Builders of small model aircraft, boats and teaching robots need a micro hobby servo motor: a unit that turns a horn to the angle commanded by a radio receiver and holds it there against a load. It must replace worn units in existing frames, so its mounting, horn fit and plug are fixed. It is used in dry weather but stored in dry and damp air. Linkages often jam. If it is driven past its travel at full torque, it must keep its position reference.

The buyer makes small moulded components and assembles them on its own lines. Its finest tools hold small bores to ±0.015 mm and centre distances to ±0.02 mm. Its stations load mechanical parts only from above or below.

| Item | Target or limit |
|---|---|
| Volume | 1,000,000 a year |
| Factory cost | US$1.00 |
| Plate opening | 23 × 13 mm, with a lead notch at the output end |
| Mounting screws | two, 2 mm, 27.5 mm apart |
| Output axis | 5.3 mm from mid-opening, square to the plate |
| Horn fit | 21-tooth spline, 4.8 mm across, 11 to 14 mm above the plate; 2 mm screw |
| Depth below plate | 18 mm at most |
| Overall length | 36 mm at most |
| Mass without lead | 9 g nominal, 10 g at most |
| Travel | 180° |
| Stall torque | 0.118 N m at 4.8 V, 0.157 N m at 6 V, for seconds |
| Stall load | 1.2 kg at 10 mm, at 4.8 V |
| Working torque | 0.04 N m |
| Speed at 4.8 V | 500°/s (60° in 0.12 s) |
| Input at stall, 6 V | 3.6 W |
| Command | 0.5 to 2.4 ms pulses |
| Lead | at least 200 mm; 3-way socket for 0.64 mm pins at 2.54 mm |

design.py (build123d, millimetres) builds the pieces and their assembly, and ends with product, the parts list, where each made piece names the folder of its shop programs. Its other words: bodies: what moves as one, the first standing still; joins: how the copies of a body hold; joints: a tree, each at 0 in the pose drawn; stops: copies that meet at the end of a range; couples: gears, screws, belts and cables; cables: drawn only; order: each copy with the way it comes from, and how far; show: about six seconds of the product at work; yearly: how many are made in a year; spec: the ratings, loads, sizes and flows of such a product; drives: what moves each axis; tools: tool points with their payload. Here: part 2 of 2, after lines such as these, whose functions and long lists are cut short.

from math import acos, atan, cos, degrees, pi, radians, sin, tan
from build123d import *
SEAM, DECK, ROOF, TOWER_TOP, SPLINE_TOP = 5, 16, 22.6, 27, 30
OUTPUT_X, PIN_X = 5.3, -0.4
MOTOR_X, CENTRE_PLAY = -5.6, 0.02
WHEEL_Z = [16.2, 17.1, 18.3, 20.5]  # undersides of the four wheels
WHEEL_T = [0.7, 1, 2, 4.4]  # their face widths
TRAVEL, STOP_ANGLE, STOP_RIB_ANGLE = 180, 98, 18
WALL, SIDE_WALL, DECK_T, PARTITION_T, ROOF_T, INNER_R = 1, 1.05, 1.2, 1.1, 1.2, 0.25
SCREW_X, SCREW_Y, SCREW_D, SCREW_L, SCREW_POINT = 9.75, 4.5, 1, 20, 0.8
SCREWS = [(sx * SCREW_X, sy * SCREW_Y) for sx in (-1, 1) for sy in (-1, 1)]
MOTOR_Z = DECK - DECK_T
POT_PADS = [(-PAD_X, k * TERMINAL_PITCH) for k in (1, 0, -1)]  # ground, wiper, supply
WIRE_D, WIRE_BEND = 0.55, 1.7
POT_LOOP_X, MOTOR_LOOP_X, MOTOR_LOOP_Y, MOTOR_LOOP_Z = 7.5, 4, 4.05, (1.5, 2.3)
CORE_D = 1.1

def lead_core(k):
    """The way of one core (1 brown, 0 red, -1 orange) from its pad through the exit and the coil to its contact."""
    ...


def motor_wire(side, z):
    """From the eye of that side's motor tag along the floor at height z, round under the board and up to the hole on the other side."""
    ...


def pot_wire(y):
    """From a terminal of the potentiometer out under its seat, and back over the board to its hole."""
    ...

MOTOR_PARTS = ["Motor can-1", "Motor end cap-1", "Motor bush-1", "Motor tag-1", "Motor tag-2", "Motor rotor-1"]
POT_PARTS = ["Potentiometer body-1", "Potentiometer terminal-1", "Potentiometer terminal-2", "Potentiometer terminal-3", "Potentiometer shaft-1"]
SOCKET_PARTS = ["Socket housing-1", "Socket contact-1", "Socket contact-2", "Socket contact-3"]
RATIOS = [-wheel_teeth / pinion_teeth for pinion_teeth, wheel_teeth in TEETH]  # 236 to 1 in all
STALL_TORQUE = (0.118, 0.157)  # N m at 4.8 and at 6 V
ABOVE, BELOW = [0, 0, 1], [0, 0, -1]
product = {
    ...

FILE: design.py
    "bodies": {
        "frame": ["Middle case-1"],
        "output": ["Output gear-1", "Potentiometer shaft-1"],
        "third gear": ["Third gear-1"],
        "second gear": ["Second gear-1"],
        "first gear": ["First gear-1"],
        "rotor": ["Motor rotor-1", "Motor pinion-1"],
    },
    # The pinion sits on a knurl, the output gear on a flat, the top cover on four spigots; potentiometer, motor and board sit in crush ribs.
    # So nothing drops out when the case is turned over before the screws go in. The pin is shut in.
    "joins": [
        ["Motor pinion-1", "Motor rotor-1", "press"],
        ["Output gear-1", "Potentiometer shaft-1", "press"],
        ["Potentiometer body-1", "Middle case-1", "press"],
        ["Motor can-1", "Middle case-1", "press"],
        ["Top cover-1", "Middle case-1", "press"],
        ["Control board-1", "Middle case-1", "press"],
        *([label, case, "glue"] for label in ("Label-1", "Label-2") for case in ("Middle case-1", "Bottom cover-1")),
    ],
    # Gear 2 turns on the potentiometer's shaft, which itself turns with the output; its hinge is given on the frame
    "joints": [
        {"name": "output", "type": "hinge", "on": "frame", "moves": "output", "at": [OUTPUT_X, 0, TOWER_TOP - WALL], "axis": ABOVE, "range": [-STOP_ANGLE, STOP_ANGLE]},
        {"name": "third gear", "type": "hinge", "on": "frame", "moves": "third gear", "at": [PIN_X, 0, WHEEL_Z[2] + WHEEL_T[2]], "axis": ABOVE},
        {"name": "second gear", "type": "hinge", "on": "frame", "moves": "second gear", "at": [OUTPUT_X, 0, WHEEL_Z[1] + WHEEL_T[1]], "axis": ABOVE},
        {"name": "first gear", "type": "hinge", "on": "frame", "moves": "first gear", "at": [PIN_X, 0, WHEEL_Z[0] + WHEEL_T[0]], "axis": ABOVE},
        {"name": "rotor", "type": "hinge", "on": "frame", "moves": "rotor", "at": [MOTOR_X, 0, MOTOR_Z], "axis": ABOVE},
    ],
    "stops": [{"joint": "output", "at": side * STOP_ANGLE, "between": ["Output gear-1", "Top cover-1"]} for side in (-1, 1)],
    "couples": [
        {"follows": "third gear", "drive": "output", "ratio": RATIOS[3], "between": ["Third gear-1", "Output gear-1"]},
        {"follows": "second gear", "drive": "third gear", "ratio": RATIOS[2], "between": ["Second gear-1", "Third gear-1"]},
        {"follows": "first gear", "drive": "second gear", "ratio": RATIOS[1], "between": ["First gear-1", "Second gear-1"]},
        {"follows": "rotor", "drive": "first gear", "ratio": RATIOS[0], "between": ["Motor pinion-1", "First gear-1"]},
    ],
    # Behind bridge and lead (0.6 ohm) the motor stalls with 0.79 mN m at 4.8 V and 1.02 at 6 V; x 236 x 0.66 gives 0.123 and 0.158 N m.
    # With the gears' drag it runs at 20000 rpm, which is 60 deg in 0.12 s.
    # At peak torque the last mesh carries 41 N. On one pair and without a notch factor its pinion bends with 50 MPa and its wheel with 54, or 59 and 63
    # with the play taken up; stage 3 with 47 and 58. These gears are acetal, which yields at 65; damp nylon would at 50. So a stall at 4.8 V takes three quarters of
    # their strength and one at 6 V all of it: as in any plastic-geared servo, there is no reserve for a horn that is forced.
    # Such a servo is rated by its stall torques, which it holds for seconds only, and works at a third of them: rated and peak are those at 4.8 and 6 V
    "drives": [{"joint": "output", "by": ["Motor can-1", "Motor rotor-1"], "rated": STALL_TORQUE[0], "peak": STALL_TORQUE[1], "speed": 500, "brake": False}],
    "tools": [{"on": "Output gear-1", "at": [OUTPUT_X, 0, SPLINE_TOP], "payload_kg": 1.2}],
    # Supply rail: 4.8 to 6 V (limits 3 and 7.2) from the receiver, by the socket and the red and brown cores to J1: 0.6 A at stall, 1.1 A for some ms when it reverses.
    # It also feeds servo controller U1 and the potentiometer (1.2 mA); there is no other rail.
    # Motor: H-bridge Q1 to Q4 (1.4 A), whose four gates U1 drives singly, with dead time and a brake state, by two white wires from J2.
    # Potentiometer, the only sensor: feedback input of U1, by three red wires from the pads of RV1.
    # Command: pulses of 0.5 to 2.4 ms by the orange core to U1, a fixed-function chip that closes the position loop as soldered, with no program.
    # There is no holding brake or stop button: U1 opens the bridge when the pulses end. After 3 s of stall it cuts the motor current to 0.2 A.
    # Every wire is soldered at both ends, but for the three crimps in the socket.
    "cables": [
        *({"d": CORE_D, "finish": colour, "through": lead_core(k)} for k, colour in ((1, "#5e3634 plastic"), (0, "#d2372f plastic"), (-1, "#f59542 plastic"))),
        *({"d": WIRE_D, "finish": "white plastic", "through": motor_wire(side, z)} for side, z in zip((1, -1), MOTOR_LOOP_Z)),
        *({"d": WIRE_D, "finish": "red plastic", "through": pot_wire(y)} for _, y in POT_PADS),
    ],
    "order": [
        {"put": ["Middle case-1"]},
        {"put": POT_PARTS, "from": ABOVE, "travel": 10},
        {"group": "motor", "steps": [{"put": MOTOR_PARTS}, {"put": ["Motor pinion-1"], "from": ABOVE, "travel": 10}]},
        {"put": ["@motor"], "from": BELOW, "travel": 18},
        {"put": ["Gear pin-1"], "from": ABOVE, "travel": 12},
        {"put": ["First gear-1"], "from": ABOVE, "travel": 12},
        {"put": ["Second gear-1"], "from": ABOVE, "travel": 12},
        {"put": ["Third gear-1"], "from": ABOVE, "travel": 12},
        {"put": ["Output gear-1"], "from": ABOVE, "travel": 10},
        {"put": ["Top cover-1"], "from": ABOVE, "travel": 16},
        # From here on the case stands on its head.
        {"put": ["Control board-1"], "from": BELOW, "travel": 8},
        {"put": ["Bottom cover-1"], "from": BELOW, "travel": 8},
        {"put": [f"Case screw-{k + 1}" for k in range(len(SCREWS))], "from": BELOW, "travel": SCREW_L + 3},
        {"put": ["Label-1"], "from": [0, -1, 0], "travel": 5},
        {"put": ["Label-2"], "from": [0, 1, 0], "travel": 5},
        {"put": SOCKET_PARTS, "from": ABOVE, "travel": 20},
    ],
    "show": [
        {"move": {"output": TRAVEL / 2}, "seconds": 1.2},
        {"move": {"output": -TRAVEL / 2}, "seconds": 2},
        {"move": {"output": TRAVEL / 4}, "seconds": 1.5},
        {"move": {"output": 0}, "seconds": 1.2},
    ],
    "spec": {
        "grams": 9,
        "size": [None, None, SPLINE_TOP],
        "volts": 6,
        "watts": 3.6,
        "loads": [{"joint": "output", "newton_metres": STALL_TORQUE[1]}],
    },
}
